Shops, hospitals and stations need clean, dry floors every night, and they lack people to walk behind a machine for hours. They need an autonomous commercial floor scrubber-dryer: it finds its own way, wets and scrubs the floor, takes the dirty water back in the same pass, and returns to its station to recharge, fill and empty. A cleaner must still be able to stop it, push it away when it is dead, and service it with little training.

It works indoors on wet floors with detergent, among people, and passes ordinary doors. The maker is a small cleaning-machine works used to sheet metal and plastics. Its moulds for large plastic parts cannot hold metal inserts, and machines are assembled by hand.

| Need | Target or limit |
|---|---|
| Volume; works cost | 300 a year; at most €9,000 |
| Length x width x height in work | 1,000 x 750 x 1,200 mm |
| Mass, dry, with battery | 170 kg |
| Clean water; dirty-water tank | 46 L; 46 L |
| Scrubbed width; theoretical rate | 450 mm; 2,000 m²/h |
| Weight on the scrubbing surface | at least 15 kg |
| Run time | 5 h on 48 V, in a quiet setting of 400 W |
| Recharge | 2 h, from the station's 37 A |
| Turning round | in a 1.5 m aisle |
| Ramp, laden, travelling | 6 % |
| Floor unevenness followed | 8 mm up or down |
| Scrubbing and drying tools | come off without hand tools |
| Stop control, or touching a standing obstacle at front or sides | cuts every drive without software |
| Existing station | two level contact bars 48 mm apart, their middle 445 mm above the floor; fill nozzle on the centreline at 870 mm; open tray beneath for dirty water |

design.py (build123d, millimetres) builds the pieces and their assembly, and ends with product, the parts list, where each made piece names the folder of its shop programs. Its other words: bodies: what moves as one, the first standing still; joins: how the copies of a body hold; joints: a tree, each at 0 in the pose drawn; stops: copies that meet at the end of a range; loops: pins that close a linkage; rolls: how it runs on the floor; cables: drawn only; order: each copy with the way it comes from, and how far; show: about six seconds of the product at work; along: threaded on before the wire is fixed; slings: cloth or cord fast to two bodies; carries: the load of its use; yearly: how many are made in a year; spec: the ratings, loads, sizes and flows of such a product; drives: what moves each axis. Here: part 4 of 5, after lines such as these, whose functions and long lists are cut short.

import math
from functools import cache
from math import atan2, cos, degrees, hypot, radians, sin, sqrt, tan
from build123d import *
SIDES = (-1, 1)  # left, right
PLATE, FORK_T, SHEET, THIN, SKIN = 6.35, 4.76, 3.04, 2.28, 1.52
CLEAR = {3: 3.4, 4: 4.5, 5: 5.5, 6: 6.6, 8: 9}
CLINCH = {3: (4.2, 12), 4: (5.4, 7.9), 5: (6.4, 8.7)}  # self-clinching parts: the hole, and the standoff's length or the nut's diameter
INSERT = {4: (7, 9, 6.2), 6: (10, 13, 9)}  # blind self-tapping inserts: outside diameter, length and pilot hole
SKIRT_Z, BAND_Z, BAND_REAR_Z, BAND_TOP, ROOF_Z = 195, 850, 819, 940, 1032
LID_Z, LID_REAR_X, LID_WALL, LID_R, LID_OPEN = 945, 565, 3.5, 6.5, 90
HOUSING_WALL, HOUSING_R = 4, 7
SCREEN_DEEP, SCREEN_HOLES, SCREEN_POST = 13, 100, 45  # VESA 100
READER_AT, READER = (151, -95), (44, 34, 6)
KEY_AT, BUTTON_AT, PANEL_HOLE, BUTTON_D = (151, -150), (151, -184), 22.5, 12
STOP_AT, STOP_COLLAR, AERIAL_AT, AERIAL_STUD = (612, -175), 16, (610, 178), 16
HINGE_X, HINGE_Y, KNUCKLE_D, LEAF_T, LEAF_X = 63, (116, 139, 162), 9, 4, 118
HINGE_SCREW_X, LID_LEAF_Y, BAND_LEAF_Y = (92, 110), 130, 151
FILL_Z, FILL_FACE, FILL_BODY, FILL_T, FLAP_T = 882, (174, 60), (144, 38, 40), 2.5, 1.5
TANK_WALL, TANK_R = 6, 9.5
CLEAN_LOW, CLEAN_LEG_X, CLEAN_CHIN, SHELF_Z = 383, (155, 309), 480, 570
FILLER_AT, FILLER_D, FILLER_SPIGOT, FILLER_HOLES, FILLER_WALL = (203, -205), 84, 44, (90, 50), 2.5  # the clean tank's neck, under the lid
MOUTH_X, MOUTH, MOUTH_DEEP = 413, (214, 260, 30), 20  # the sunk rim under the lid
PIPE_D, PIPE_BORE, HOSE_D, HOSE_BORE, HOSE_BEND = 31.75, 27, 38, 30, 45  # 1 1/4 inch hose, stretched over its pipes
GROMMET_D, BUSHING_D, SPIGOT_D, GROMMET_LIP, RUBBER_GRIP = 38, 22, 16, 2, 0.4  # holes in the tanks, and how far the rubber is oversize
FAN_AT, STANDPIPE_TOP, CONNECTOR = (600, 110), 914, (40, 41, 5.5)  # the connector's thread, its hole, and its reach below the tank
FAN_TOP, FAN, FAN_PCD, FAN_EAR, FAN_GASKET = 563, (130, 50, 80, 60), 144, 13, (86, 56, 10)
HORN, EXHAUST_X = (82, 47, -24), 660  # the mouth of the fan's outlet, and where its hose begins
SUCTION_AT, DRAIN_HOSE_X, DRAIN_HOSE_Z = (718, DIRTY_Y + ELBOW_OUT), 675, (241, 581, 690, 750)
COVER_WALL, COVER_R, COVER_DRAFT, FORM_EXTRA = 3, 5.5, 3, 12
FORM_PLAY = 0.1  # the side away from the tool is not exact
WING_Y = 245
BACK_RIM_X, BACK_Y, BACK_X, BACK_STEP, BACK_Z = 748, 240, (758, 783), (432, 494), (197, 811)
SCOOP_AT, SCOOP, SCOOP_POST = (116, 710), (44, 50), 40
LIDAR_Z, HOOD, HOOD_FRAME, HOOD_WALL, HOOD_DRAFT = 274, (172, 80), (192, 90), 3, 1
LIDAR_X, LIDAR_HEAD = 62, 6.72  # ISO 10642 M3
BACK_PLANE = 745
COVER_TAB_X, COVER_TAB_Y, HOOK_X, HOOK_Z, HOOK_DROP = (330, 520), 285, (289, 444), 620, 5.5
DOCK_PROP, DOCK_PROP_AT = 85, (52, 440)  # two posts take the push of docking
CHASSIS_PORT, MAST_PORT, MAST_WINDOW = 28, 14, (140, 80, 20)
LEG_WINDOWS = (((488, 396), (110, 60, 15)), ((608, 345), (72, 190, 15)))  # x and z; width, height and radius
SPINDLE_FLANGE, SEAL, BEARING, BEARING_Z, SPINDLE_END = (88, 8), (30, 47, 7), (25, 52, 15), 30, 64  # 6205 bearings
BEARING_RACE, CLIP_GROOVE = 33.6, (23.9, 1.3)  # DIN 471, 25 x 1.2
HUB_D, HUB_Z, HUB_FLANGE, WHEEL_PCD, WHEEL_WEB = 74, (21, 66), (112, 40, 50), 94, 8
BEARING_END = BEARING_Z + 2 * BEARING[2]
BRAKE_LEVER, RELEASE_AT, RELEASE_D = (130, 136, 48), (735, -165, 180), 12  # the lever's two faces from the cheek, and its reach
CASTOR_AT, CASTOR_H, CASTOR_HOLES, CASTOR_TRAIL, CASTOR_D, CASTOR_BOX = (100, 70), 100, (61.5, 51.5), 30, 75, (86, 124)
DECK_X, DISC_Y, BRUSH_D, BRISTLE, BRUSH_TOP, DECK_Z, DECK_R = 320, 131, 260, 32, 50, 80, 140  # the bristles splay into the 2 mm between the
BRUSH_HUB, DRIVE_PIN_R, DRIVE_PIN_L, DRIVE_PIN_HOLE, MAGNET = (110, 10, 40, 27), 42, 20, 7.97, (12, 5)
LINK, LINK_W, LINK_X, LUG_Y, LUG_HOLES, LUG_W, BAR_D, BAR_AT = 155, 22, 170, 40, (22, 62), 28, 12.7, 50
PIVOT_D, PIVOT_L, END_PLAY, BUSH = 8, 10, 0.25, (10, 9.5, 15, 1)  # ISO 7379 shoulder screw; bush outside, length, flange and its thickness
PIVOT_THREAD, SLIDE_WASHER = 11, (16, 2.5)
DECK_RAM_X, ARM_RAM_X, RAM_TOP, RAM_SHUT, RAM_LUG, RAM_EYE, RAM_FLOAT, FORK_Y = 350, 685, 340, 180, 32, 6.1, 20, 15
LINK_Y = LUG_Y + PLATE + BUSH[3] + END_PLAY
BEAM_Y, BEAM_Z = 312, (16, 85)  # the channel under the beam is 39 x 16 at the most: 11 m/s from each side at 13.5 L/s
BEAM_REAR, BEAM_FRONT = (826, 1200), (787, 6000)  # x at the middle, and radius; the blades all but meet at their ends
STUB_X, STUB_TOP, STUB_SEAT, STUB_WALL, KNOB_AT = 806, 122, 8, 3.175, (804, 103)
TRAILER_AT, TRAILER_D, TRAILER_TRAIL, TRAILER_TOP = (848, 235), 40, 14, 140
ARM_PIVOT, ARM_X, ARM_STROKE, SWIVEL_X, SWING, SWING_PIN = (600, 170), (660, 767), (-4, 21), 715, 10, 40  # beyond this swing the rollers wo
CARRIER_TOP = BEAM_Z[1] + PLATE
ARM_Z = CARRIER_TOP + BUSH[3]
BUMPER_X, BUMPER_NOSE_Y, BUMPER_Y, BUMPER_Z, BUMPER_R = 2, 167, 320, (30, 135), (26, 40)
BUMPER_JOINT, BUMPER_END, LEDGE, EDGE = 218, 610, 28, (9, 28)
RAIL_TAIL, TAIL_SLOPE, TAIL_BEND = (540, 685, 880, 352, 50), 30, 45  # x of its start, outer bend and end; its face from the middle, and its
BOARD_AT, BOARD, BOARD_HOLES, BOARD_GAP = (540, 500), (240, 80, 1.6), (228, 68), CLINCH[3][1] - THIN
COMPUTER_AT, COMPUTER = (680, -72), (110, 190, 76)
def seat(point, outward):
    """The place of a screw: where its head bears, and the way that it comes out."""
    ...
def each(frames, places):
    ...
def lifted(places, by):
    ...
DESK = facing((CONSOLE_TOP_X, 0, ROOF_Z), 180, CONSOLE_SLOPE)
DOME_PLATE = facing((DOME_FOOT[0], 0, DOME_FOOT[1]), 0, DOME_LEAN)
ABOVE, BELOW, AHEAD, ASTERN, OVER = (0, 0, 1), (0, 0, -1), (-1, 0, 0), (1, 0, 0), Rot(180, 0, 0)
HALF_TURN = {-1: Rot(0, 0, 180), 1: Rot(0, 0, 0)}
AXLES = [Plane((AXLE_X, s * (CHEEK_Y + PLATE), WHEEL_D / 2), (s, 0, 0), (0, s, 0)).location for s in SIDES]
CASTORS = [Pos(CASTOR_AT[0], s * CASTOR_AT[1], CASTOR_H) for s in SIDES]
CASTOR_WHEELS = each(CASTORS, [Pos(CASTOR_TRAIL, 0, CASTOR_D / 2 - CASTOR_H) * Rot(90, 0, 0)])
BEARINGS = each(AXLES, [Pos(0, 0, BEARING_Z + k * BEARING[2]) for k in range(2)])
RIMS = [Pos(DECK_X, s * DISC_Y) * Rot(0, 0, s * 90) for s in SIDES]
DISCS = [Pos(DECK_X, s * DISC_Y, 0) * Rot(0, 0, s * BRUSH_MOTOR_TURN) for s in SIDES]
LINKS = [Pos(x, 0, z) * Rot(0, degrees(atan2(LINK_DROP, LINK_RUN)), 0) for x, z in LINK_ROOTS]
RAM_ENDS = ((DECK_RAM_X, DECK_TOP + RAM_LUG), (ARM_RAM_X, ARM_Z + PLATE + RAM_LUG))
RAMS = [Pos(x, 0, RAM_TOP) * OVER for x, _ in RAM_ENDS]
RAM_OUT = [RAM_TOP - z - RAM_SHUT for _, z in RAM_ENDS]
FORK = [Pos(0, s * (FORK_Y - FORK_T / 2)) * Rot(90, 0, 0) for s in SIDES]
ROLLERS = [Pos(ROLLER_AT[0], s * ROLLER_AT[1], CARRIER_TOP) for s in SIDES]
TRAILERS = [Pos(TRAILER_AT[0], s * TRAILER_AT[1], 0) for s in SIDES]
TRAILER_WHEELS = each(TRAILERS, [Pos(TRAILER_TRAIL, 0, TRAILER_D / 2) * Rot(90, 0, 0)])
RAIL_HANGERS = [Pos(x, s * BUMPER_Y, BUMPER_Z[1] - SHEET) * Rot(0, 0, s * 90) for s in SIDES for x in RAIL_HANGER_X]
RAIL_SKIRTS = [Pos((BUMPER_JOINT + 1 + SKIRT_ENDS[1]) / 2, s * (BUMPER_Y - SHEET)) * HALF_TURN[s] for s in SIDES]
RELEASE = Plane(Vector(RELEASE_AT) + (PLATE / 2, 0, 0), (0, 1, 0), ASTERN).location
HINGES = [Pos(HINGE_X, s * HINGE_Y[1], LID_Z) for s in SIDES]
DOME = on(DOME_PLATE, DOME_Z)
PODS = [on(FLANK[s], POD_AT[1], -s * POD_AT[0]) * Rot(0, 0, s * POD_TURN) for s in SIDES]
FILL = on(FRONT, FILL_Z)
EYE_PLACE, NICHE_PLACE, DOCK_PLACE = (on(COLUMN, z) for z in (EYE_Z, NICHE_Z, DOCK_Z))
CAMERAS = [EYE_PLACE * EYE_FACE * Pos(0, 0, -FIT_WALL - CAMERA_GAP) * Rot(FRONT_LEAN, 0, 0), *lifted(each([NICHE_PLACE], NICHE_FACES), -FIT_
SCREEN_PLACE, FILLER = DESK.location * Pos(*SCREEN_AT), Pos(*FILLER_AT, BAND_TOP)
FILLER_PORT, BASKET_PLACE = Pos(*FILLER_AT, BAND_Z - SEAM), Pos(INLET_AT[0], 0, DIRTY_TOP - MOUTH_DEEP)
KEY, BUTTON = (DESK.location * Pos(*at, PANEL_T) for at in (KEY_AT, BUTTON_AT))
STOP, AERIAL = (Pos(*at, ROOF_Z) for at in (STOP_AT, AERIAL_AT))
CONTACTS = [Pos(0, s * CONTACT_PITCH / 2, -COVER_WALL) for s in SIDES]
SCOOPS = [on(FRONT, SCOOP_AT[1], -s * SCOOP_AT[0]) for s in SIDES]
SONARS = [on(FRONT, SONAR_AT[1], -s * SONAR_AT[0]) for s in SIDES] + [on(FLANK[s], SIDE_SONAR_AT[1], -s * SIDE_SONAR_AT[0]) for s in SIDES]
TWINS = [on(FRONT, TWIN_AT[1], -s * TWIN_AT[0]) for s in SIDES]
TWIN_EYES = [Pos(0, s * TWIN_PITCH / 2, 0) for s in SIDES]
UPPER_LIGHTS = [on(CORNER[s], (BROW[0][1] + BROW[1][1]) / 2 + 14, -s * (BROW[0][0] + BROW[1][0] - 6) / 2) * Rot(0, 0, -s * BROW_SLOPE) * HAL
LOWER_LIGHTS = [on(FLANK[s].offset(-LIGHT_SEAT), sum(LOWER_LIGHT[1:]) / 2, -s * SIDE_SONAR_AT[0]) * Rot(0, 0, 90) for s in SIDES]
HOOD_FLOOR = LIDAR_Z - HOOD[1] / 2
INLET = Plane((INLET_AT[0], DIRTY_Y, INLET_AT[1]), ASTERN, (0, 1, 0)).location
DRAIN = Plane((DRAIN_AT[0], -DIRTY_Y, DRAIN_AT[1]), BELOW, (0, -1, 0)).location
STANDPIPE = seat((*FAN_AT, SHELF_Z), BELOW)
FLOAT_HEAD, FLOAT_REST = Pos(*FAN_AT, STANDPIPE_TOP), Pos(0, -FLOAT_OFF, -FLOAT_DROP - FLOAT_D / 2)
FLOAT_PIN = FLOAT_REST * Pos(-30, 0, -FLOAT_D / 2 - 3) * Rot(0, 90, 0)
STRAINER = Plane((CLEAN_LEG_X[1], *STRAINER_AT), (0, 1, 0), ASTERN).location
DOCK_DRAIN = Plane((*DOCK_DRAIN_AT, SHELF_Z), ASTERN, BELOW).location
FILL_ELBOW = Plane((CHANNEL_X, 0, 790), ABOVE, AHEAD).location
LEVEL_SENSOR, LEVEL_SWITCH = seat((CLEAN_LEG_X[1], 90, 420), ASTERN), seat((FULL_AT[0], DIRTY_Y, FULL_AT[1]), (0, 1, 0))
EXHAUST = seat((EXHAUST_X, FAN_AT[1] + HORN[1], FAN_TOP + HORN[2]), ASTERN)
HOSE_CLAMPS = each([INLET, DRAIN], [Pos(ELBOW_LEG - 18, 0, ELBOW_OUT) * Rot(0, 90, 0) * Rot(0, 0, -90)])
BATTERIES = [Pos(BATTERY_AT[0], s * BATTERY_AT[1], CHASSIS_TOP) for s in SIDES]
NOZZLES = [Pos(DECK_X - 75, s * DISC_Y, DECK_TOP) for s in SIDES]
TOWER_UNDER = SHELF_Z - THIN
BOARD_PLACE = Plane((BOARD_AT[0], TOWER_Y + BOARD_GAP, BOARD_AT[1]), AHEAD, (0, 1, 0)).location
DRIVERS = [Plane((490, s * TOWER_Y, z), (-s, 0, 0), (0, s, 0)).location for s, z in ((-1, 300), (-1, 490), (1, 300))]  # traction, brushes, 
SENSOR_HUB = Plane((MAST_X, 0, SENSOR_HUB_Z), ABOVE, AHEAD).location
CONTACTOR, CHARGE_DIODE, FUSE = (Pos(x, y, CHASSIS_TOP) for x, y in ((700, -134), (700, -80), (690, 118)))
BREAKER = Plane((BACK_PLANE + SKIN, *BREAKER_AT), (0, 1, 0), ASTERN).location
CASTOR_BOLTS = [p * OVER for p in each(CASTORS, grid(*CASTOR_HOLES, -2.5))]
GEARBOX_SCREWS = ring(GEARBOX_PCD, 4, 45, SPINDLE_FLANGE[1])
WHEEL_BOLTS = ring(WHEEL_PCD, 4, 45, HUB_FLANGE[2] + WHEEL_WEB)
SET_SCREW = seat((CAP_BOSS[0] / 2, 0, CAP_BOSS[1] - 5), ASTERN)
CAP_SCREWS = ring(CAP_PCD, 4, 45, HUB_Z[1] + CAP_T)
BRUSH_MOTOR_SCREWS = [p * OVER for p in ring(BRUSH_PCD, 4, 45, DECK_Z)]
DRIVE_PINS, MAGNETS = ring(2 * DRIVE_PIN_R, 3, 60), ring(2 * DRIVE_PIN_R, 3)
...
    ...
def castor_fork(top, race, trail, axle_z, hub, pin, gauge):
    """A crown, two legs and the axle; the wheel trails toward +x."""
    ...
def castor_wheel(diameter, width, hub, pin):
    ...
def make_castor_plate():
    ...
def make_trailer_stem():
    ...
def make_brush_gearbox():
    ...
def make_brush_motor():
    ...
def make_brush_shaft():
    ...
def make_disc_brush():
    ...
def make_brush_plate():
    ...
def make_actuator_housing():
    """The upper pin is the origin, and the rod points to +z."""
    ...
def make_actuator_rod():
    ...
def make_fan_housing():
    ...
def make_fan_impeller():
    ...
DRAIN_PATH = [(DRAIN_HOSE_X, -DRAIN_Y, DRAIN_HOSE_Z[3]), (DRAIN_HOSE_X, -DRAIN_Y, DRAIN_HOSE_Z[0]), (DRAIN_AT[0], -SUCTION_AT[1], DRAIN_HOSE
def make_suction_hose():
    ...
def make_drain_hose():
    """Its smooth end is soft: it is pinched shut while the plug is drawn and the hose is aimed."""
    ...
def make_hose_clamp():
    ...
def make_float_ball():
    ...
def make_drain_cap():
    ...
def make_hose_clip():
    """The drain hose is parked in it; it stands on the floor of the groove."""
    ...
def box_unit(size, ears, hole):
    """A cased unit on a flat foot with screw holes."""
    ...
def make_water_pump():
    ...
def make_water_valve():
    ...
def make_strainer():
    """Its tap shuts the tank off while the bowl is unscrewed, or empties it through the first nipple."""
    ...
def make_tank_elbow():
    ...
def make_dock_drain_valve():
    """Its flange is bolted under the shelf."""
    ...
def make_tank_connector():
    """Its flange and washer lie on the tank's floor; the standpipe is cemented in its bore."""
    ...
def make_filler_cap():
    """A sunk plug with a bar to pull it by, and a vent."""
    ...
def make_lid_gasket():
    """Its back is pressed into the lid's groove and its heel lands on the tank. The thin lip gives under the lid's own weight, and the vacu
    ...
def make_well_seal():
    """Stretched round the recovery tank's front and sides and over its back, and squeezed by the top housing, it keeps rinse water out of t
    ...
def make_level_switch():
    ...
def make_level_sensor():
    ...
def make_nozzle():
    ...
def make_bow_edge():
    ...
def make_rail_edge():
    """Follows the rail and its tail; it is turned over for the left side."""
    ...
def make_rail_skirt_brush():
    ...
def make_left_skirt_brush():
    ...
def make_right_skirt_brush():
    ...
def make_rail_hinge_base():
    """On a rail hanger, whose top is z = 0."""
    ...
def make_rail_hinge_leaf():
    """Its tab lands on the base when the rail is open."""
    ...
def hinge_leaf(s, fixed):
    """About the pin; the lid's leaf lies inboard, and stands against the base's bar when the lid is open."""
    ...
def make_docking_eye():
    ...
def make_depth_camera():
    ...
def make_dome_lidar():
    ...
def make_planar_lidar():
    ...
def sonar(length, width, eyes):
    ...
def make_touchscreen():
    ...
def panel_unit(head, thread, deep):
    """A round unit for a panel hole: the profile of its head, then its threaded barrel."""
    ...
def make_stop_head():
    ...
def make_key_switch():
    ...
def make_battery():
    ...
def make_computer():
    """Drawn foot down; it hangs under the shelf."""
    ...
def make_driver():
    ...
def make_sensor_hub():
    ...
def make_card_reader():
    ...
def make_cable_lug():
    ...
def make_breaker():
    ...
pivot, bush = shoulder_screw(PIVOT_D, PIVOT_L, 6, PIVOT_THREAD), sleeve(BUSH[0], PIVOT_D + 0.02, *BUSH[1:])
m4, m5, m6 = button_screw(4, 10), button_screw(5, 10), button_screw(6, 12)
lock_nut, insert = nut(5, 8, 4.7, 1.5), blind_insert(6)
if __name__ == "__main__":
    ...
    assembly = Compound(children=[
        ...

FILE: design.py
        RELEASE * OVER * Pos(0, 0, PLATE) * nut(RELEASE_D, 17, 5),  # Release nut-1
        *[p * make_wheel_spindle() for p in AXLES],  # Wheel spindle
        *[p * cap_screw(6, 25) for p in each(AXLES, GEARBOX_SCREWS)],  # Gearbox screw
        *[p * make_wheel_hub() for p in AXLES],  # Wheel hub
        *[p * sleeve(SEAL[1], SEAL[0], SEAL[2]) for p in lifted(AXLES, HUB_Z[0] + 1)],  # Hub seal
        *[p * sleeve(BEARING_RACE, BEARING[0], BEARING[2]) for p in BEARINGS],  # Bearing inner ring
        *[p * sleeve(BEARING[1], BEARING_RACE + 0.2, BEARING[2]) for p in BEARINGS],  # Bearing outer ring
        *[p * make_circlip() for p in lifted(AXLES, BEARING_END)],  # Circlip
        *[p * make_drive_cap() for p in AXLES],  # Drive cap
        *[p * cap_screw(5, 16) for p in each(AXLES, CAP_SCREWS)],  # Cap screw
        *[p * SET_SCREW * make_set_screw() for p in AXLES],  # Set screw
        *[p * make_drive_wheel() for p in AXLES],  # Drive wheel
        *[p * screw(8, 20, 13, 5.3, "hex") for p in each(AXLES, WHEEL_BOLTS)],  # Wheel bolt
        *[p * make_castor_plate() for p in CASTORS],  # Castor plate
        *[p * castor_fork(-11.5, 46, CASTOR_TRAIL, CASTOR_D / 2 - CASTOR_H, 30, 8, 2.5) for p in CASTORS],  # Castor fork
        *[p * castor_wheel(CASTOR_D, 26, 30, 8) for p in CASTOR_WHEELS],  # Castor wheel
        *[p * button_screw(8, 20) for p in CASTOR_BOLTS],  # Castor screw
        *[p * nut(8, 13, 6.8, 2.4) for p in CASTOR_NUTS],  # Castor nut
        # Brush deck and its lift
        Pos() * make_deck_plate(),  # Deck plate-1
        *[p * make_deck_rim() for p in RIMS],  # Deck rim
        *[p * make_splash_curtain() for p in RIMS],  # Splash curtain
        *[p * make_actuator_lug() for p in each([Pos(x, 0, z - RAM_LUG) for x, z in RAM_ENDS], FORK)],  # Actuator lug
        *[p * make_nozzle() for p in NOZZLES],  # Nozzle
        *[p * make_brush_gearbox() for p in DISCS],  # Brush gearbox
        *[p * make_brush_motor() for p in DISCS],  # Brush motor
        *[p * make_brush_shaft() for p in DISCS],  # Brush shaft
        *[p * button_screw(6, 16) for p in each(DISCS, BRUSH_MOTOR_SCREWS)],  # Brush gearbox screw
        *[p * make_brush_hub() for p in lifted(DISCS, BRUSH_TOP)],  # Brush hub
        *[p * sleeve(8, 0, DRIVE_PIN_L) for p in lifted(each(DISCS, DRIVE_PINS), BRUSH_TOP + BRUSH_HUB[1] - DRIVE_PIN_L)],  # Drive pin
        *[p * sleeve(MAGNET[0], 0, MAGNET[1]) for p in lifted(each(DISCS, MAGNETS), BRUSH_TOP)],  # Magnet
        *[p * make_hub_cone() for p in lifted(DISCS, BRUSH_TOP)],  # Hub cone
        *[p * button_screw(8, 20) for p in HUB_SCREWS],  # Hub screw
        *[p * make_disc_brush() for p in DISCS],  # Disc brush
        *[p * make_brush_plate() for p in DISCS],  # Brush plate
        *[p * make_deck_link() for p in each(LINKS, [Pos(0, s * (LINK_Y + PLATE / 2)) * Rot(90, 0, 0) for s in SIDES])],  # Deck link
        *[p * make_link_bar() for p in each(LINKS, [Pos(BAR_AT, 0) * Rot(90, 0, 0)])],  # Link bar
        *[p * bush for p in PIVOT_BUSHES],  # Pivot bush
        *[p * pivot for p in PIVOTS],  # Pivot screw
        *[p * nut(6, 10, 3) for p in PIVOT_NUTS],  # Pivot nut
        *[p * make_actuator_housing() for p in RAMS],  # Actuator housing
        *[p * Pos(0, 0, out) * make_actuator_rod() for p, out in zip(RAMS, RAM_OUT)],  # Actuator rod
        *[p * shoulder_screw(6, 2 * FORK_Y, 5, 9.5) for p in RAM_PINS],  # Actuator pin
        *[p * lock_nut for p in RAM_NUTS],  # Actuator nut
        # Squeegee
        Pos() * make_squeegee_arm(),  # Squeegee arm-1
        Pos() * make_squeegee_carrier(),  # Squeegee carrier-1
        Pos(SWIVEL_X + SWING_PIN, 0, ARM_Z + PLATE) * sleeve(SLIDE_WASHER[0], PIVOT_D + 0.2, SLIDE_WASHER[1]),  # Slide washer-1
        Pos() * make_squeegee_beam(),  # Squeegee beam-1
        Pos(STUB_X, 0, BEAM_Z[1] - STUB_SEAT) * make_suction_stub(),  # Suction stub-1
        Pos(BEAM_REAR[0] - BEAM_REAR[1], 0) * make_rear_blade(),  # Rear blade-1
        Pos(BEAM_REAR[0] - BEAM_REAR[1], 0) * make_rear_strap(),  # Rear strap-1
        Pos(BEAM_FRONT[0] - BEAM_FRONT[1], 0) * make_front_blade(),  # Front blade-1
        Pos(BEAM_FRONT[0] - BEAM_FRONT[1], 0) * make_front_strap(),  # Front strap-1
        *[p * button_screw(5, 12) for p in REAR_STRAP_SCREWS + FRONT_STRAP_SCREWS],  # Strap screw
        *[Pos(0, 0, BEAM_Z[1] + PLATE / 2) * p * make_squeegee_ear() for p in (OVER, Pos())],  # Squeegee ear
        *[p * button_screw(5, 16) for p in EAR_SCREWS],  # Ear screw
        *[p * make_guard_roller() for p in lifted(ROLLERS, 0.1)],  # Guard roller
        *[p * shoulder_screw(PIVOT_D, 20, 6, PIVOT_THREAD) for p in ROLLERS],  # Roller screw
        *[p * make_trailer_stem() for p in TRAILERS],  # Trailer stem
        *[p * castor_fork(48, 24, TRAILER_TRAIL, TRAILER_D / 2, 18, 5, 1.5) for p in TRAILERS],  # Trailer fork
        *[p * castor_wheel(TRAILER_D, 16, 18, 5) for p in TRAILER_WHEELS],  # Trailer wheel
        *[p * nut(8, 13, 4) for p in each(TRAILERS, [Pos(0, 0, BEAM_Z[1] - 4), Pos(0, 0, CARRIER_TOP)])],  # Trailer nut
        *[p * make_height_knob() for p in lifted(TRAILERS, TRAILER_TOP - 24)],  # Height knob
        *[p * make_clamp_knob() for p in KNOBS],  # Clamp knob
        # Bumper
        Pos() * make_bumper_bow(),  # Bumper bow-1
        Pos() * make_bumper_ledge(),  # Bumper ledge-1
        Pos() * make_left_bumper_rail(),  # Left bumper rail-1
        Pos() * make_right_bumper_rail(),  # Right bumper rail-1
        Pos() * make_bow_edge(),  # Bow safety edge-1
        *[Pos(0, 0, BUMPER_Z[0] + RAIL_TAIL[4] / 2) * p * make_rail_tail() for p in (OVER, Pos())],  # Rail tail
        *[Pos(0, 0, BUMPER_Z[0] + EDGE[1] / 2) * p * make_rail_edge() for p in (OVER, Pos())],  # Rail safety edge
        Pos() * make_left_skirt_brush(),  # Left skirt brush-1
        Pos() * make_right_skirt_brush(),  # Right skirt brush-1
        *[p * make_rail_skirt_brush() for p in RAIL_SKIRTS],  # Rail skirt brush
        *[p * make_rail_hinge_base() for p in RAIL_HANGERS],  # Rail hinge base
        *[p * make_rail_hinge_leaf() for p in RAIL_HANGERS],  # Rail hinge leaf
        *[p * button_screw(4, 8) for p in RAIL_BASE_SCREWS],  # Rail hinge screw
        *[p * button_screw(4, 6) for p in RAIL_LEAF_SCREWS],  # Rail screw
        Plane((BUMPER_X + SHEET, 0, 27), (0, 1, 0), ASTERN).location * make_front_flap(),  # Front flap-1
        *[p * button_screw(3, 10) for p in SKIRT_SCREWS],  # Skirt screw
        *[p * button_screw(6, 10) for p in BUMPER_SCREWS],  # Bumper screw
        # Tanks, air and water
        Pos() * make_tank_saddle(),  # Tank saddle-1
        Pos() * make_tank_shelf(),  # Tank shelf-1
        Pos() * make_left_shelf_leg(),  # Left shelf leg-1
        Pos() * make_right_shelf_leg(),  # Right shelf leg-1
        *[p * cap_screw(6, 10) for p in SADDLE_SCREWS + TOWER_SCREWS],  # Foot screw
        Pos() * make_clean_tank(),  # Clean tank-1
        Pos() * make_recovery_tank(),  # Recovery tank-1
        *[p * insert for p in CLEAN_TANK_INSERTS[6]],  # Clean tank insert
        *[p * blind_insert(4) for p in CLEAN_TANK_INSERTS[4]],  # Strainer insert
        *[p * insert for p in DIRTY_TANK_INSERTS[6]],  # Recovery tank insert
        *[p * m6 for p in CLEAN_TANK_SCREWS + DIRTY_TANK_SCREWS],  # Tank screw
        *[p * pivot for p in HOOK_STUDS],  # Cover stud
        *[p * grommet(GROMMET_D, PIPE_D, TANK_WALL) for p in PIPE_PORTS],  # Grommet
        *[p * grommet(BUSHING_D, SPIGOT_D, TANK_WALL) for p in SMALL_PORTS],  # Tank bushing
        INLET * make_inlet_elbow(),  # Inlet elbow-1
        DRAIN * make_drain_elbow(),  # Drain elbow-1
        Pos(*FAN_AT, SHELF_Z - CONNECTOR[2]) * make_standpipe(),  # Standpipe-1
        Pos(*FAN_AT, SHELF_Z) * make_tank_connector(),  # Tank connector-1
        STANDPIPE * nut(CONNECTOR[0], 46, 5),  # Connector nut-1
        FLOAT_HEAD * make_float_head(),  # Float head-1
        FLOAT_HEAD * FLOAT_REST * make_float_ball(),  # Float ball-1
        FLOAT_HEAD * FLOAT_PIN * sleeve(6, 0, 60),  # Float pin-1
        *[p * tapping_screw(4.2, 19) for p in FLOAT_SCREWS],  # Float screw

        BASKET_PLACE * make_debris_basket(),  # Debris basket-1
        Pos() * make_well_seal(),  # Well seal-1
        FILLER * grommet(FILLER_HOLES[0], FILLER_D, HOUSING_WALL),  # Neck grommet-1
        FILLER_PORT * grommet(FILLER_HOLES[1], FILLER_SPIGOT, TANK_WALL),  # Filler grommet-1
        FILLER * make_filler_neck(),  # Filler neck-1
        FILLER * Pos(0, 0, GROMMET_LIP) * make_filler_cap(),  # Filler cap-1
        Pos(*FAN_AT, FAN_TOP) * make_fan_housing(),  # Fan housing-1
        Pos(*FAN_AT, FAN_TOP) * make_fan_impeller(),  # Fan impeller-1
        Pos(*FAN_AT, FAN_TOP) * make_fan_gasket(),  # Fan gasket-1
        *[p * sleeve(5, 0, 25) for p in FAN_STUDS],  # Fan stud
        *[p * lock_nut for p in lifted(FAN_STUDS, THIN + FAN_EAR)],  # Fan nut
        Pos() * make_suction_hose(),  # Suction hose-1
        Pos() * make_drain_hose(),  # Drain hose-1
        *[p * make_hose_clamp() for p in HOSE_CLAMPS],  # Hose clamp
        EXHAUST * sleeve(HOSE_D - 3, HOSE_BORE, BACK_X[1] - EXHAUST_X),  # Exhaust hose-1
        Pos(*DRAIN_PATH[0]) * make_drain_cap(),  # Drain cap-1
        Plane((DRAIN_HOSE_X, -WING_Y - COVER_WALL - FORM_PLAY, 640), ASTERN, (0, -1, 0)).location * make_hose_clip(),  # Hose clip-1
        STRAINER * Pos(0, 0, GROMMET_LIP) * make_strainer(),  # Strainer-1
        *[p * m4 for p in STRAINER_SCREWS],  # Strainer screw
        FILL_ELBOW * Pos(0, 0, GROMMET_LIP) * make_tank_elbow(),  # Fill elbow-1
        DOCK_DRAIN * Pos(0, 0, GROMMET_LIP) * make_dock_drain_valve(),  # Dock drain valve-1
        *[p * sleeve(5, 0, 12) for p in DOCK_DRAIN_STUDS],  # Valve stud
        *[p * lock_nut for p in lifted(DOCK_DRAIN_STUDS, THIN + 3)],  # Valve nut
        LEVEL_SENSOR * Pos(0, 0, GROMMET_LIP) * make_level_sensor(),  # Level sensor-1
        LEVEL_SWITCH * Pos(0, 0, GROMMET_LIP) * make_level_switch(),  # Level switch-1
        UNIT_PLACES[0] * make_water_pump(),  # Water pump-1
        UNIT_PLACES[1] * make_water_valve(),  # Water valve-1
        # Electrics
        *[p * grommet(CHASSIS_PORT, CHASSIS_PORT - 4, PLATE) for p in CHASSIS_PORTS],  # Chassis grommet
        *[p * grommet(MAST_PORT, MAST_PORT - 4, SHEET) for p in MAST_PORTS],  # Mast grommet
        *[p * edge_trim(MAST_WINDOW, SHEET) for p in MAST_WINDOWS],  # Mast trim
        *[p * edge_trim(LEG_WINDOWS[0][1], THIN) for p in LEG_TRIMS[:2]],  # Short leg trim
        LEG_TRIMS[2] * edge_trim(LEG_WINDOWS[1][1], THIN),  # Long leg trim-1
        *[p * make_battery() for p in BATTERIES],  # Battery
        *[p * button_screw(6, 10) for p in BATTERY_SCREWS],  # Battery screw
        CONTACTOR * box_unit((44, 40, 60), UNIT_EARS, CLEAR[5]),  # Contactor-1
        CHARGE_DIODE * box_unit((44, 40, 32), UNIT_EARS, CLEAR[5]),  # Charge diode-1
        FUSE * box_unit((44, 30, 32), UNIT_EARS, CLEAR[5]),  # Main fuse-1
        *[p * button_screw(5, 8) for p in each(UNIT_PLACES, UNIT_EARS)],  # Unit screw
        Pos(*COMPUTER_AT, TOWER_UNDER) * OVER * make_computer(),  # Computer-1
        *[p * sleeve(5, 0, 12) for p in COMPUTER_STUDS],  # Computer stud
        *[p * lock_nut for p in lifted(COMPUTER_STUDS, THIN + 3)],  # Computer nut
        DRIVERS[0] * make_driver(),  # Traction driver-1
        DRIVERS[1] * make_driver(),  # Brush driver-1
        DRIVERS[2] * make_driver(),  # Converter-1
        SENSOR_HUB * make_sensor_hub(),  # Sensor hub-1
        *[p * button_screw(4, 8) for p in each([*DRIVERS, SENSOR_HUB], DRIVER_EARS)],  # Driver screw
        BOARD_PLACE * make_distribution_board(),  # Distribution board-1
        *[p * sleeve(CLINCH[3][0], 3, CLINCH[3][1]) for p in BOARD_STANDOFFS],  # Board standoff
        *[p * button_screw(3, 6) for p in lifted(each([BOARD_PLACE], BOARD_POSTS), BOARD[2])],  # Board screw
        Pos() * make_rear_panel(),  # Rear panel-1
        BREAKER * make_breaker(),  # Breaker-1
        *[p * button_screw(5, 8) for p in REAR_PANEL_SCREWS],  # Rear panel screw
        # Front cover and sensors
        Pos() * make_front_cover(),  # Front cover-1
        EYE_PLACE * make_camera_bezel(),  # Camera bezel-1
        NICHE_PLACE * make_camera_niche(),  # Camera niche-1
        *[p * make_depth_camera() for p in CAMERAS],  # Depth camera
        Pos() * make_eye_bracket(),  # Eye bracket-1
        Pos() * make_niche_bracket(),  # Niche bracket-1
        *[p * button_screw(3, 6) for p in CAMERA_SCREWS],  # Camera screw
        *[p * button_screw(4, 8) for p in CAMERA_BRACKET_SCREWS],  # Camera bracket screw
        DOCK_PLACE * make_contact_block(),  # Contact block-1
        DOCK_PLACE * Pos(0, 0, -COVER_WALL) * make_docking_eye(),  # Docking eye-1
        *[p * standoff(5, 8, DOCK_PROP, 6) for p in DOCK_PROPS],  # Dock prop
        *[p * make_charging_contact() for p in each([DOCK_PLACE], CONTACTS)],  # Charging contact
        *[p * button_screw(5, 8) for p in each([DOCK_PLACE], CONTACT_BOLTS)],  # Contact screw
        *[p * standoff(6, 10, TERMINAL_POST, 6) for p in TERMINALS],  # Terminal post
        *[p * make_cable_lug() for p in lifted(TERMINALS, TERMINAL_POST)],  # Cable lug
        *[p * button_screw(6, 10) for p in lifted(TERMINALS, TERMINAL_POST + LUG_T)],  # Terminal screw
        *[p * make_screw_scoop() for p in SCOOPS],  # Screw scoop
        *[p * standoff(5, 8, SCOOP_POST, 6) for p in SCOOP_POSTS],  # Scoop standoff
        *[p * m5 for p in SCOOP_SCREWS],  # Scoop screw
        *[p * sonar(28, 20, [Pos()]) for p in SONARS],  # Sonar
        *[p * sonar(52, 24, TWIN_EYES) for p in TWINS],  # Twin sonar
        Pos() * make_lidar_hood(),  # Lidar hood-1
        *[p * button_screw(5, 8) for p in HOOD_SCREWS],  # Hood screw
        Pos(LIDAR_X, 0, HOOD_FLOOR + HOOD_WALL) * make_planar_lidar(),  # Planar lidar-1
        *[p * screw(3, 8, LIDAR_HEAD, 0, "flat") for p in LIDAR_SCREWS],  # Lidar screw
        *[p * make_light_board() for p in UPPER_LIGHTS + LOWER_LIGHTS],  # Light board
        *[p * make_upper_lens() for p in UPPER_LIGHTS],  # Upper lens
        Pos() * make_left_light_post(),  # Left light post-1
        Pos() * make_right_light_post(),  # Right light post-1
        Pos() * make_left_lower_lens(),  # Left lower lens-1
        Pos() * make_right_lower_lens(),  # Right lower lens-1
        *[p * button_screw(5, 12) for p in POST_SCREWS],  # Post screw
        # Side and rear covers
        Pos() * make_left_cover(),  # Left cover-1
        Pos() * make_right_cover(),  # Right cover-1
        *[Pos(x, 0) * HALF_TURN[-s] * make_cover_hook() for s in SIDES for x in HOOK_X],  # Cover hook
        *[Pos(x, 0) * HALF_TURN[-s] * make_cover_foot() for s in SIDES for x in COVER_TAB_X],  # Cover foot
        *[p * tapping_screw(4.2, 19) for p in SIDE_COVER_SCREWS],  # Side cover screw
        Pos() * make_left_corner_panel(),  # Left corner panel-1
        Pos() * make_right_corner_panel(),  # Right corner panel-1
        *[p * button_screw(5, 8) for p in CORNER_PANEL_SCREWS[-1] + CORNER_PANEL_SCREWS[1]],  # Corner panel screw
        Pos() * make_back_cover(),  # Back cover-1
        *[p * standoff(5, 8, BACK_X[0] - COVER_WALL - BACK_PLANE, 6) for p in BACK_POSTS[:2]],  # Short standoff
        *[p * standoff(5, 8, BACK_X[1] - COVER_WALL - BACK_PLANE, 6) for p in BACK_POSTS[2:]],  # Long standoff
        *[p * m5 for p in lifted(BACK_COVER_SCREWS, FORM_PLAY)],  # Back cover screw
        # Top housing, console and lid
        Pos() * make_top_housing(),  # Top housing-1
        *[p * insert for p in HOUSING_INSERTS[6]],  # Housing insert
        *[p * blind_insert(4) for p in HOUSING_INSERTS[4]],  # Panel insert
        *[p * m6 for p in HOUSING_SCREWS],  # Housing screw
        Pos() * make_housing_bracket(),  # Housing bracket-1
        *[p * m5 for p in HOUSING_BRACKET_SCREWS],  # Housing bracket screw
        DESK.location * make_console_panel(),  # Console panel-1
        SCREEN_PLACE * make_touchscreen(),  # Touchscreen-1
        *[p * standoff(4, 7, SCREEN_POST, 6) for p in SCREEN_POSTS],  # Screen post
        *[p * m4 for p in SCREEN_SCREWS],  # Screen screw
        DESK.location * Pos(*READER_AT) * make_card_reader(),  # Card reader-1
        KEY * make_key_switch(),  # Key switch-1
        BUTTON * panel_unit([(8, 0), (8, 1.5), (5, 2), (5, 3), (0, 3)], BUTTON_D, 24),  # Start button-1
        *[p * m4 for p in each([DESK.location], CONSOLE_SCREWS)],  # Console screw
        STOP * panel_unit([(20, 0), (20, 13), (17, STOP_COLLAR), (0, STOP_COLLAR)], 22, 48),  # Stop switch-1
        STOP * Pos(0, 0, STOP_COLLAR) * make_stop_head(),  # Stop head-1
        *[p * nut(22, 27, 5) for p in PANEL_NUTS[:2]],  # Switch nut
        PANEL_NUTS[2] * nut(BUTTON_D, 14, 3),  # Button nut-1
        AERIAL * panel_unit([(27, 0), (27, 8), (24, 8), (24, 30, 16), (0, 30)], AERIAL_STUD, 20),  # Aerial-1
        PANEL_NUTS[3] * nut(AERIAL_STUD, 24, 8),  # Aerial nut-1
        *[p * make_camera_pod() for p in PODS],  # Camera pod
        *[p * make_camera_seat() for p in PODS],  # Camera seat
        *[p * m4 for p in each(PODS, POD_SCREWS)],  # Pod screw
        FILL * make_fill_port(),  # Fill port-1
        FILL * Pos(0, 0, FILL_T) * make_fill_flap(),  # Fill flap-1
        *[p * screw(4, 10, 8.96, 0, "flat") for p in each([FILL], FILL_SCREWS)],  # Fill port screw
        DOME_PLATE.location * make_dome_housing(),  # Dome housing-1
        Pos() * make_dome_bracket(),  # Dome bracket-1
        DOME * make_dome_lidar(),  # Dome lidar-1
        *[p * m4 for p in DOME_SCREWS],  # Dome screw
        *[p * button_screw(4, 8) for p in DOME_BRACKET_SCREWS],  # Dome bracket screw
        Pos() * make_lid(),  # Lid-1
        *[p * blind_insert(4) for p in LID_INSERTS[4]],  # Lid insert
        Pos() * make_lid_grip(),  # Lid grip-1
        *[p * m4 for p in GRIP_SCREWS],  # Grip screw
        Pos(MOUTH_X, 0, LID_Z) * make_lid_gasket(),  # Lid gasket-1
        HINGES[0] * hinge_leaf(-1, True),  # Left hinge base-1
        HINGES[0] * hinge_leaf(-1, False),  # Left hinge leaf-1
        HINGES[1] * hinge_leaf(1, True),  # Right hinge base-1
        HINGES[1] * hinge_leaf(1, False),  # Right hinge leaf-1
        *[p * screw(4, 10, 8.96, 0, "flat") for p in LID_LEAF_SCREWS],  # Leaf screw
        *[p * button_screw(4, 8) for p in BAND_LEAF_SCREWS],  # Hinge screw
    ])


# ---------------------------------------------------------------- the product
DARK, LIGHT, BLACK, GLOW = "#38393d plastic", "#a6a8b1 plastic", "#141416 plastic", "#3fe8f0 plastic"
COAT, STEEL, ALLOY, BRIGHT = "#1b1c1e paint", "mild steel S235", "aluminium 6061-T6", "stainless steel 304"
PITCH = {3: 0.5, 4: 0.7, 5: 0.8, 6: 1, 8: 1.25, 12: 0.75, 16: 1.5, 22: 1.5, 40: 1.5}


def made(material, finish, *names, **more):
    return {name: {"folder": name.lower().replace(" ", "_"), "material": material, "finish": finish, **more} for name in names}


def standard(size, *names, finish=BRIGHT):
    return {name: {"bought": size, "finish": finish} for name in names}


def unit(title, finish, material, parts, **more):
    """A bought unit: its parts and their grams."""
    return {name: {"bought": title, "finish": finish, "material": material, "grams": grams, **more} for name, grams in parts.items()}


def thread(d, z0, z1, places=(Pos(),), male=False):
    ends = [[[round(v, 3) for v in (p * Pos(0, 0, z)).position] for z in (z0, z1)] for p in places]
    return [{"male": male, "d": d, "pitch": PITCH[d], "from": a, "to": b} for a, b in ends]


def insert_threads(d):
    outer, length, _ = INSERT[d]
    return thread(d, 0, 1 - length) + [{"male": True, "d": outer, "pitch": -d / 4, "from": [0, 0, 0], "to": [0, 0, -length]}]


def spacer(name, d, length, stud, grams, metal="free-cutting steel 11SMnPb30"):
    return unit(f"hexagon standoff M{d} x {length}, male-female", "nickel", metal, {name: grams},
                threads=thread(d, 0, -stud, male=True) + thread(d, length, length - min(length - 1.5, 12)))


def shouldered(name, d, length, size, reach, grams):
    return unit(f"stainless shoulder screw {d} x {length}, M{size}, ISO 7379", BRIGHT, BRIGHT, {name: grams}, threads=thread(size, 0, -reach, male=True))


TRACTION = "brushless servo motor 48 V 200 W, geared 25:1, with power-off brake and encoder"
BRUSH_DRIVE = "brushless motor 48 V 120 W, geared 16:1, with Hall sensors"
RAM = "linear actuator 12 V 30 W 1500 N, stroke 75, self-locking, with a nut sprung 12 mm at 10 N/mm, limit switches and potentiometer"
BLOWER = "brushless suction motor 48 V 250 W, with bypass fan for 12 kPa, tangential outlet and driver"
FRONT_CASTOR, TRAILER = "swivel castor 75 mm, polyurethane, 100 kg", "stem castor 40 mm, M8, stainless"
BRUSH = "disc brush 10 inch, nylon bristle, with steel drive plate"
LID_HINGE = "torque hinge 2.5 N m, free and damped in its last 20 degrees, with a stop at 90"
STOP_BUTTON = "emergency stop button 22 mm, two break contacts, twist to release"
PIECES = {
    **made(STEEL, COAT, "Chassis plate", "Castor box", "Axle cheek", "Arm lug", "Link lug", "Actuator cheek", "Actuator lug", "Bumper hanger", "Sensor mast", "Left rear post",
           "Rail hanger", "Eject pin", "Release lug", "Housing bracket", "Eye bracket", "Niche bracket",
           "Right rear post", "Tank saddle", "Tank shelf", "Left shelf leg", "Right shelf leg", "Dome bracket", "Rear panel", "Deck plate", "Deck rim", "Deck link", "Link bar", "Squeegee arm", "Squeegee carrier"),
    **made(STEEL, "#2a2b2e paint", "Bumper bow", "Bumper ledge", "Left bumper rail", "Right bumper rail", "Rail tail"),
    **made("steel C45", "zinc steel", "Wheel spindle", "Drive cap"),
    **made(ALLOY, ALLOY, "Wheel hub", "Brush hub", "Hub cone"),
    **made(ALLOY, "#a6a8b1 paint", "Squeegee beam", "Suction stub"),
    **made(BRIGHT, BRIGHT, "Rear strap", "Front strap", "Squeegee ear"),
    **made("brass C360", "nickel", "Charging contact"),
    **made("acetal (POM)", "#c4c6ca plastic", "Guard roller"),
    **made("HDPE", LIGHT, "Clean tank", "Recovery tank", "Lid"),
    **made("HDPE", DARK, "Top housing"),
    **made("ABS", DARK, "Front cover", "Left cover", "Right cover", "Camera niche", "Screw scoop", "Dome housing", "Left light post", "Right light post", "Cover hook", "Cover foot"),
    **made("ABS", LIGHT, "Left corner panel", "Right corner panel", "Back cover", "Lid grip"),
    **made("ABS", BLACK, "Camera bezel", "Contact block", "Lidar hood", "Camera pod", "Fill port"),
    **made("PA12", "#55585e plastic", "Inlet elbow", "Drain elbow", "Float head", "Filler neck", "Camera seat"),
    **made("PP", "#55585e plastic", "Debris basket"),
    **made("PC", GLOW, "Upper lens", "Left lower lens", "Right lower lens"),
    **made("PVC", "#7d8085 plastic", "Standpipe"),
    **made("acrylic", BLACK, "Console panel"),
    **made("rubber NR", "#8e1420 rubber", "Rear blade", "Front blade"),
    **made("rubber EPDM", "black rubber", "Splash curtain", "Front flap", "Fill flap"),
    **made("foam", "black foam", "Fan gasket"),
    **made("FR4", "green", "Distribution board"),
    **made("FR4", "white", "Light board"),
    # Drives and running gear
    **unit(TRACTION, "#8d9096 paint", "aluminium A380", {"Traction gearbox": 1700}, threads=thread(6, 0, -15, lifted(GEARBOX_SCREWS, -SPINDLE_FLANGE[1] - PLATE))),
    **unit(TRACTION, "black paint", "aluminium A380", {"Traction motor": 1500, "Traction brake": 550, "Traction encoder": 50}),
    **unit(TRACTION, "steel", "alloy steel 42CrMo4", {"Traction shaft": 140}),
    **unit("twist-lock T-handle for a pull cable, M12", "#c8161e plastic", "PA6-GF30", {"Brake release": 40}, threads=thread(RELEASE_D, 0, -14, male=True)),
    **unit(BRUSH_DRIVE, "black paint", "aluminium A380", {"Brush gearbox": 1900}, threads=thread(6, 0, -14, lifted(BRUSH_MOTOR_SCREWS, -PLATE))),
    **unit(BRUSH_DRIVE, "zinc steel", STEEL, {"Brush motor": 2100}),
    **unit(BRUSH_DRIVE, "steel", "stainless steel 420", {"Brush shaft": 230}, threads=thread(8, BRUSH_TOP + 1, BRUSH_TOP + 19)),
    **unit(RAM, "#9a9da2 paint", "aluminium A380", {"Actuator housing": 750}),
    **unit(RAM, BRIGHT, BRIGHT, {"Actuator rod": 180}),
    **unit(BLOWER, "zinc steel", "steel DC01", {"Fan housing": 1600}),
    **unit(BLOWER, ALLOY, "aluminium 5052-H32", {"Fan impeller": 150}),
    **unit("wheel 200 x 50, wet-grip polyurethane on aluminium, bore 74", "#56585c rubber", "aluminium A356", {"Drive wheel": 1500}),
    **unit(FRONT_CASTOR, "zinc steel", STEEL, {"Castor plate": 160, "Castor fork": 210}),
    **unit(FRONT_CASTOR, "#56585c rubber", "TPU", {"Castor wheel": 140}),
    **unit(TRAILER, BRIGHT, BRIGHT, {"Trailer stem": 45}, threads=thread(8, 60, TRAILER_TOP - 12, male=True)),
    **unit(TRAILER, BRIGHT, BRIGHT, {"Trailer fork": 40}),
    **unit(TRAILER, "#8b8d91 rubber", "TPU", {"Trailer wheel": 20}),
    **unit(BRUSH, BLACK, "PP", {"Disc brush": 850}), **unit(BRUSH, "zinc steel", STEEL, {"Brush plate": 120}),
    **standard("BEARING 6205", "Bearing inner ring", "Bearing outer ring", finish="steel"),
    **unit("shaft seal 30 x 47 x 7, NBR", "black rubber", "rubber NBR", {"Hub seal": 14}),
    **unit("shaft circlip DIN 471 25 x 1.2", "blackened steel", "spring steel", {"Circlip": 2}, flexible=True),
    **unit("flanged composite bush 8 x 10 x 9.5, flange 15, bronze and PTFE", "brass", "phosphor bronze", {"Pivot bush": 2.8}),
    **unit("nylon spacer 8.2 x 16 x 2.5", "white plastic", "PA6", {"Slide washer": 0.4}),
    **unit("safety edge, rubber, with a chain of break contacts", "black rubber", "rubber EPDM", {"Bow safety edge": 230, "Rail safety edge": 165}),
    **unit("strip brush, red bristle, formed back", "#5a0e14 plastic", "PP", {"Left skirt brush": 80, "Right skirt brush": 80, "Rail skirt brush": 40}),
    # Water
    **unit("suction hose 1 1/4 inch, ribbed, with cuffs", "black rubber", "TPE", {"Suction hose": 420}),
    **unit("drain hose 1 1/4 inch, ribbed, with a soft pinch cuff", "black rubber", "TPE", {"Drain hose": 330}),
    **unit("exhaust hose 1 1/4 inch, smooth", "black rubber", "rubber EPDM", {"Exhaust hose": 38}),
    **unit("open ear clamp 36, band 7 x 0.6", BRIGHT, BRIGHT, {"Hose clamp": 4}, flexible=True),
    **unit("drain hose plug with pull loop", "black rubber", "rubber EPDM", {"Drain cap": 35}),
    **unit("self-adhesive hose clip, 35 mm", BLACK, "PA6", {"Hose clip": 5}),
    **unit("tank grommet for 1 1/4 inch pipe", "black rubber", "rubber EPDM", {"Grommet": 6}),
    **unit("tank bushing for a 16 mm spigot", "black rubber", "rubber EPDM", {"Tank bushing": 2.5}),
    **unit("open grommet 90 x 84", "black rubber", "rubber EPDM", {"Neck grommet": 13}),
    **unit("tank grommet 50 x 44", "black rubber", "rubber EPDM", {"Filler grommet": 8}),
    **unit("vented plug for a 79 mm neck", "#2a62b8 rubber", "TPE", {"Filler cap": 30}),
    **unit("tank connector for 1 1/4 inch pipe, M40 x 1.5, with bonded EPDM washer", "#7d8085 plastic", "PVC", {"Tank connector": 32}, threads=thread(CONNECTOR[0], 4, -CONNECTOR[2], male=True)),
    **unit("back nut M40 x 1.5", "#7d8085 plastic", "PVC", {"Connector nut": 4}, threads=thread(CONNECTOR[0], 0, 5)),
    **unit("lip seal profile 18 mm, EPDM 40 Shore, joined to a ring", "black rubber", "rubber EPDM", {"Lid gasket": 160}),
    **unit("EPDM sponge cord 12 x 9, joined to a ring", "black foam", "foam", {"Well seal": 25}),
    **unit("open cable grommet 28 x 24", "black rubber", "rubber EPDM", {"Chassis grommet": 2.5}),
    **unit("open cable grommet 14 x 10", "black rubber", "rubber EPDM", {"Mast grommet": 0.9}),
    **unit("self-gripping edge trim, cut to length", "black rubber", "rubber EPDM", {"Mast trim": 9, "Short leg trim": 7, "Long leg trim": 11}),
    **unit("hollow float ball 40 mm", "white plastic", "PP", {"Float ball": 10}, rattles=True),
    **unit("flanged strainer, 80 mesh, with three-way tap and screw-off bowl", "white plastic", "PP", {"Strainer": 85}),
    **unit("push-in tank elbow, 14 mm", "white plastic", "PP", {"Fill elbow": 8}),
    **unit("flanged motorised ball valve DN15, 12 V 3 W", BLACK, "PP", {"Dock drain valve": 220}),
    **unit("push-in optical level sensor 12 V", "white plastic", "PP", {"Level switch": 14}),
    **unit("push-in hydrostatic level sensor 12 V, 0 to 500 mm of water", BLACK, "PP", {"Level sensor": 22}),
    **unit("diaphragm pump 12 V 12 W, 1 L/min", BLACK, "PP", {"Water pump": 420}),
    **unit("solenoid valve 12 V 5 W, two outlets", BLACK, "PA6-GF30", {"Water valve": 160}),
    **unit("hose nipple M6, 8 mm", "brass", "brass C360", {"Nozzle": 9}, threads=thread(6, 0, -8, male=True)),
    # Electrics and sensors
    **unit("lithium iron phosphate battery 48 V 24 Ah, with fuse, protection board and thermistor", "#24262b paint", "steel DC01", {"Battery": 12000}),
    **unit("bare ring terminal 10 mm2, M6", "tin", "copper", {"Cable lug": 3.6}),
    **unit("contactor 48 V 100 A, coil 12 V 4 W", BLACK, "PA6-GF30 V0", {"Contactor": 380}),
    **unit("ideal diode module 100 V 60 A, powered from its input", "black paint", "aluminium 6063-T6", {"Charge diode": 140}),
    **unit("fuse 60 A in its holder", BLACK, "PA6-GF30 V0", {"Main fuse": 70}),
    **unit("snap-in circuit breaker 48 V 50 A", BLACK, "PA6-GF30 V0", {"Breaker": 130}),
    **unit("navigation computer 12 V 45 W, passively cooled, with inertial sensor and radio", "black paint", "aluminium 6063-T6", {"Computer": 2100}),
    **unit("two-channel brushless servo driver 48 V 2 x 15 A, CAN, with brake outputs", "black paint", "aluminium 6063-T6", {"Traction driver": 480}),
    **unit("two-channel brushless driver 48 V 2 x 8 A, CAN", "black paint", "aluminium 6063-T6", {"Brush driver": 450}),
    **unit("sensor hub 12 V 6 W, with USB, Ethernet, ultrasonic and lamp ports", "black paint", "aluminium 6063-T6", {"Sensor hub": 380}),
    **unit("DC converter 48 V to 12 V, 20 A, with input fuse and remote switch input", ALLOY, "aluminium A380", {"Converter": 560}),
    **unit("depth camera, USB, 5 V 2 W", BLACK, "PC", {"Depth camera": 55}, threads=thread(3, 0, -5, CAMERA_HOLES)),
    **unit("infrared docking receiver 5 V, self-adhesive", "#08080a plastic", "PC", {"Docking eye": 6}),
    **unit("NFC card reader, USB, 5 V 0.5 W, self-adhesive", BLACK, "ABS", {"Card reader": 12}),
    **unit("hemispherical lidar 12 V 6 W, Ethernet", "#08080a plastic", "PC", {"Dome lidar": 260}, threads=thread(4, 0, -8, DOME_HOLES)),
    **unit("planar lidar 12 V 3 W, Ethernet", "#08080a plastic", "PC", {"Planar lidar": 170}, threads=thread(3, 0, -7, [Pos(0, s * 20) * OVER for s in SIDES])),
    **unit("ultrasonic sensor 12 V", BLACK, "ABS", {"Sonar": 8}),
    **unit("twin ultrasonic sensor 12 V", BLACK, "ABS", {"Twin sonar": 16}),
    **unit("touchscreen 10.1 inch, 12 V 8 W", "#9db8ee plastic", "glass", {"Touchscreen": 520}, threads=thread(4, 0, -8, SCREEN_STUDS)),
    **unit("key switch 22 mm, two poles, with key", "chrome", "zinc", {"Key switch": 75}, threads=thread(22, 0, -14, male=True)),
    **unit("push button 12 mm", BRIGHT, BRIGHT, {"Start button": 10}, threads=thread(12, 0, -14, male=True)),
    **unit(STOP_BUTTON, "#e8c21a plastic", "PA6", {"Stop switch": 45}, threads=thread(22, 0, -14, male=True)),
    **unit(STOP_BUTTON, "#c8161e plastic", "PA6", {"Stop head": 15}),
    **unit("puck aerial, 4G and WLAN, M16 stud", "white plastic", "ASA", {"Aerial": 70}, threads=thread(16, 0, -14, male=True)),

    # Fittings and fasteners
    **unit(f"{LID_HINGE}, left", "black paint", "zinc", {"Left hinge base": 55}, threads=thread(4, BAND_TOP - LID_Z, LEAF_T + BAND_TOP - LID_Z, [Pos(x - HINGE_X, HINGE_Y[1] - BAND_LEAF_Y) for x in HINGE_SCREW_X])),
    **unit(f"{LID_HINGE}, left", "black paint", "zinc", {"Left hinge leaf": 45}),
    **unit(f"{LID_HINGE}, right", "black paint", "zinc", {"Right hinge base": 55}, threads=thread(4, BAND_TOP - LID_Z, LEAF_T + BAND_TOP - LID_Z, [Pos(x - HINGE_X, BAND_LEAF_Y - HINGE_Y[1]) for x in HINGE_SCREW_X])),
    **unit(f"{LID_HINGE}, right", "black paint", "zinc", {"Right hinge leaf": 45}),
    **unit("torque hinge 2 N m, with a stop at 90 degrees", "black paint", BRIGHT, {"Rail hinge base": 32, "Rail hinge leaf": 24}),
    **unit("star knob 32, stud M6 x 16", BLACK, "PA6", {"Clamp knob": 20}, threads=thread(6, 0, -16, male=True)),
    **unit("star knob 38, tapped M8", BLACK, "PA6", {"Height knob": 20}, threads=thread(8, 0, 12)),
    **unit("closed self-tapping insert M6 x 13, for plastics", "brass", "brass C360", dict.fromkeys(("Clean tank insert", "Recovery tank insert", "Housing insert"), 6), threads=insert_threads(6)),
    **unit("closed self-tapping insert M4 x 9, for plastics", "brass", "brass C360", {"Lid insert": 2, "Strainer insert": 2, "Panel insert": 2}, threads=insert_threads(4)),
    **unit("panel nut M22 x 1.5", BLACK, "PA6", {"Switch nut": 2}, threads=thread(22, 0, 5)),
    **unit("panel nut M12 x 0.75", "nickel", "brass C360", {"Button nut": 1.4}, threads=thread(12, 0, 3)),
    **unit("lock nut M12 x 0.75", "nickel", "brass C360", {"Release nut": 5}, threads=thread(RELEASE_D, 0, 5)),
    **shouldered("Pivot screw", PIVOT_D, PIVOT_L, 6, PIVOT_THREAD, 11), **shouldered("Cover stud", PIVOT_D, PIVOT_L, 6, PIVOT_THREAD, 11),
    **shouldered("Roller screw", PIVOT_D, 20, 6, PIVOT_THREAD, 15), **shouldered("Actuator pin", 6, 2 * FORK_Y, 5, 9.5, 11),
    **spacer("Terminal post", 6, TERMINAL_POST, 6, 8, "brass C360"), **spacer("Scoop standoff", 5, SCOOP_POST, 6, 16),
    **spacer("Dock prop", 5, DOCK_PROP, 6, 36), **spacer("Screen post", 4, SCREEN_POST, 6, 14),
    **spacer("Short standoff", 5, BACK_X[0] - COVER_WALL - BACK_PLANE, 6, 4), **spacer("Long standoff", 5, BACK_X[1] - COVER_WALL - BACK_PLANE, 6, 14),
    # Screws in steel and aluminium go in with medium threadlocker
    **standard("ISO4762 M6x25", "Gearbox screw"), **standard("ISO4762 M6x10", "Foot screw"), **standard("ISO4762 M5x16", "Cap screw"), **standard("ISO4017 M8x20", "Wheel bolt"),
    **standard("ISO7380 M8x20", "Castor screw", "Hub screw"), **standard("ISO7380 M6x10", "Bumper screw", "Battery screw", "Terminal screw"),
    **standard("ISO7380 M6x12", "Tank screw", "Housing screw"), **standard("ISO7380 M6x16", "Brush gearbox screw"), **standard("ISO7380 M5x16", "Ear screw"),
    **standard("ISO7380 M5x12", "Strap screw", "Post screw"), **standard("ISO7380 M5x10", "Scoop screw", "Back cover screw", finish="blackened steel"),
    **standard("ISO7380 M5x8", "Unit screw", "Hood screw", "Contact screw", "Corner panel screw", "Rear panel screw"),
    **standard("ISO7380 M5x10", "Housing bracket screw"), **standard("ISO7380 M4x6", "Rail screw"),
    **standard("ISO7380 M4x10", "Dome screw", "Grip screw", "Screen screw", "Strainer screw"), **standard("ISO7380 M4x10", "Console screw", "Pod screw", finish="blackened steel"),
    **standard("ISO7380 M4x8", "Hinge screw", "Dome bracket screw", "Driver screw", "Rail hinge screw", "Camera bracket screw"), **standard("ISO7380 M3x10", "Skirt screw"), **standard("ISO7380 M3x6", "Board screw", "Camera screw"),
    **standard("ISO10642 M4x10", "Leaf screw", "Fill port screw"), **standard("ISO10642 M3x8", "Lidar screw"), **standard("TAPPING 4.2x19", "Side cover screw", "Float screw"),
    **standard("ISO7040 M5", "Actuator nut", "Fan nut", "Computer nut", "Valve nut"), **standard("ISO7040 M8", "Castor nut"), **standard("ISO4035 M6", "Pivot nut"),
    **standard("CLINCH M5", "Frame nut"), **standard("CLINCH M4", "Bracket nut"), **standard("STANDOFF M3x12", "Board standoff"),
    **standard("ISO4035 M8", "Trailer nut"), **standard("ISO4035 M16x1.5", "Aerial nut"), **standard("STUD M5x25", "Fan stud"), **standard("STUD M5x12", "Computer stud", "Valve stud"),
    **standard("ISO4026 M5x6", "Set screw"),
    **standard("ISO2338 8x20", "Drive pin"), **standard("ISO2338 6x60", "Float pin"), **standard("MAGNET 12x5", "Magnet", finish="nickel"),
}


def n(name, first=1, last=None):
    """The names of a run of copies."""
    return [f"{name}-{k}" for k in range(first, (last or first) + 1)]


def nth(k, *names):
    """The k-th set of copies of these pieces, from 0; a pair says how many there are in a set."""
    return [c for name, count in (v if isinstance(v, tuple) else (v, 1) for v in names) for c in n(name, k * count + 1, (k + 1) * count)]


def xyz(place, z=0):
    return [round(v, 3) for v in (place * Pos(0, 0, z)).position]


def way(place):
    return [round(v, 6) for v in place.z_axis.direction]


def hinge(name, base, place, **more):
    """A hinge about the z of a place; the body that it moves has its name."""
    return {"name": name, "type": "hinge", "on": base, "moves": name, "at": xyz(place), "axis": way(place), **more}


def pin(x, z):
    return seat((x, 0, z), (0, 1, 0))


def joined(kind, base, *copies):
    return [[copy, base, kind] for copy in copies]


SIDE = ("left", "right")
BODIES = {
    "frame": ["Chassis plate-1"],
    **{f"{side} wheel": nth(k, "Traction shaft", "Wheel hub", "Hub seal", ("Bearing outer ring", 2), "Drive cap", ("Cap screw", 4), "Set screw", "Drive wheel", ("Wheel bolt", 4)) for k, side in enumerate(SIDE)},
    **{f"{side} {body}": nth(k, piece) for k, side in enumerate(SIDE)
       for body, piece in (("castor", "Castor fork"), ("castor wheel", "Castor wheel"), ("trailer", "Trailer fork"), ("trailer wheel", "Trailer wheel"), ("roller", "Guard roller"))},
    **{f"{side} brush": nth(k, "Brush shaft", "Brush hub", ("Drive pin", 3), ("Magnet", 3), "Hub cone", "Hub screw", "Disc brush", "Brush plate") for k, side in enumerate(SIDE)},
    **{f"{level} links": nth(k, ("Deck link", 2), "Link bar", ("Pivot bush", 2)) + nth(k + 2, ("Pivot bush", 2)) for k, level in enumerate(("upper", "lower"))},
    "deck": nth(0, "Deck plate", ("Deck rim", 2), ("Splash curtain", 2), ("Actuator lug", 2), ("Nozzle", 2), ("Brush gearbox", 2), ("Brush motor", 2), ("Brush gearbox screw", 8))
    + nth(1, ("Link lug", 2), ("Pivot screw", 4), ("Pivot nut", 4), "Actuator pin", "Actuator nut"),
    "deck actuator": ["Actuator housing-1"], "deck lift": ["Actuator rod-1"],
    "squeegee actuator": ["Actuator housing-2"], "squeegee lift": ["Actuator rod-2"],
    "squeegee arm": ["Squeegee arm-1", *n("Pivot bush", 9, 11), *n("Actuator lug", 3, 4), "Actuator pin-4", "Actuator nut-4"],
    "squeegee": n("Pivot screw", 11, 12) + n("Pivot nut", 11, 14) + nth(0, "Slide washer", "Squeegee carrier", "Squeegee beam", "Suction stub", "Rear blade", "Rear strap", "Front blade", "Front strap", ("Strap screw", 12), ("Ear screw", 4),
                                               ("Trailer nut", 4), *((name, 2) for name in ("Squeegee ear", "Roller screw", "Trailer stem", "Height knob", "Clamp knob"))),
    "lid": nth(0, "Lid", ("Lid insert", 6), "Lid grip", ("Grip screw", 2), "Lid gasket", "Left hinge leaf", "Right hinge leaf", ("Leaf screw", 4)),
    "fan": ["Fan impeller-1"],
    **{f"{side} rail": [f"{side.title()} bumper rail-1", *nth(k, "Rail tail", "Rail safety edge", "Rail skirt brush", ("Rail hinge leaf", 2), ("Rail screw", 4)), *nth(k + 2, ("Skirt screw", 2))] for k, side in enumerate(SIDE)},
}
WELDED_ON = [*n("Castor box"), *n("Axle cheek", 1, 2), *n("Link lug", 1, 2), *n("Arm lug", 1, 2), *n("Bumper hanger", 1, 4), *n("Rail hanger", 1, 4), *n("Eject pin", 1, 4), "Release lug-1"]
WELDED_OVER = [*n("Actuator cheek", 1, 4), "Sensor mast-1", "Left rear post-1", "Right rear post-1"]
DECK_WELDS = [*n("Link lug", 3, 4), *n("Actuator lug", 1, 2)]
WINDOW_PARTS = ["Camera bezel-1", "Camera niche-1", "Contact block-1", *n("Screw scoop", 1, 2)]
TRIMS = [*n("Mast trim", 1, 2), *n("Short leg trim", 1, 2), "Long leg trim-1"]
SHELF_STUDS = [*n("Fan stud", 1, 3), *n("Computer stud", 1, 4), *n("Valve stud", 1, 2)]
# Glue on sonars, light boards, the screen's rim and the fan gasket is sealing tape, which is cut to change them
JOINS = [
    *joined("weld", "Chassis plate-1", *WELDED_ON, *WELDED_OVER), *joined("weld", "Deck plate-1", *DECK_WELDS, *n("Deck rim", 1, 2)),
    *joined("weld", "Squeegee arm-1", *n("Actuator lug", 3, 4)), *joined("weld", "Bumper bow-1", "Bumper ledge-1"),
    *(j for k in range(2) for j in (
        *joined("weld", *nth(k, "Link bar", ("Deck link", 2))), *joined("press", *nth(k, "Wheel spindle", ("Bearing inner ring", 2))),
        *joined("press", *nth(k, "Wheel hub", "Hub seal", ("Bearing outer ring", 2))), *joined("snap", *nth(k, "Wheel spindle", "Circlip")),
        *joined("press", *nth(k, "Brush hub", ("Drive pin", 3))), *joined("glue", *nth(k, "Brush hub", ("Magnet", 3))), *joined("magnet", *nth(k, "Brush plate", ("Magnet", 3))),
        *joined("glue", *nth(k, "Deck rim", "Splash curtain")),
        *joined("weld", f"{SIDE[k].title()} bumper rail-1", f"Rail tail-{k + 1}"),
        *joined("glue", f"{SIDE[k].title()} bumper rail-1", f"Rail safety edge-{k + 1}"), *joined("glue", f"{SIDE[k].title()} cover-1", *nth(k, ("Cover hook", 2), ("Cover foot", 2))),
        *joined("glue", f"{SIDE[k].title()} light post-1", f"{SIDE[k].title()} lower lens-1", f"Light board-{k + 3}", f"Sonar-{k + 3}"))),
    *(["Pivot bush-%d" % (k + 1), "Deck link-%d" % (k % 4 + 1), "press"] for k in range(8)), *joined("press", "Squeegee arm-1", *n("Pivot bush", 9, 11)),
    *joined("weld", "Squeegee beam-1", "Suction stub-1"), *joined("glue", "Bumper bow-1", "Bow safety edge-1", "Front flap-1"),
    *joined("press", "Clean tank-1", *n("Tank bushing", 1, 3), "Filler grommet-1"), *joined("press", "Recovery tank-1", *n("Grommet", 1, 3), "Tank bushing-4"),
    *([fitting, f"Tank bushing-{k + 1}", "press"] for k, fitting in enumerate(("Strainer-1", "Fill elbow-1", "Level sensor-1", "Level switch-1"))),
    *joined("press", "Chassis plate-1", *n("Chassis grommet", 1, 6)), *joined("press", "Sensor mast-1", "Mast grommet-1", *TRIMS[:2], *n("Frame nut", 1, 8), *n("Bracket nut", 1, 6)),
    *joined("press", "Left rear post-1", *n("Frame nut", 9, 16)), *joined("press", "Right rear post-1", *n("Frame nut", 17, 23)), *joined("press", "Dome bracket-1", *n("Bracket nut", 13, 14)),
    *joined("press", "Left shelf leg-1", TRIMS[2], *n("Bracket nut", 7, 10)), *joined("press", "Right shelf leg-1", *TRIMS[3:], *n("Bracket nut", 11, 12), *n("Board standoff", 1, 8)),
    *([pipe, f"Grommet-{k + 1}", "press"] for k, pipe in enumerate(("Inlet elbow-1", "Drain elbow-1", "Dock drain valve-1"))),
    *joined("glue", "Standpipe-1", "Float head-1", "Tank connector-1"), ["Float pin-1", "Float head-1", "glue"], ["Debris basket-1", "Recovery tank-1", "rests"],
    ["Neck grommet-1", "Top housing-1", "press"], *joined("press", "Filler neck-1", "Neck grommet-1", "Filler grommet-1", "Filler cap-1"),
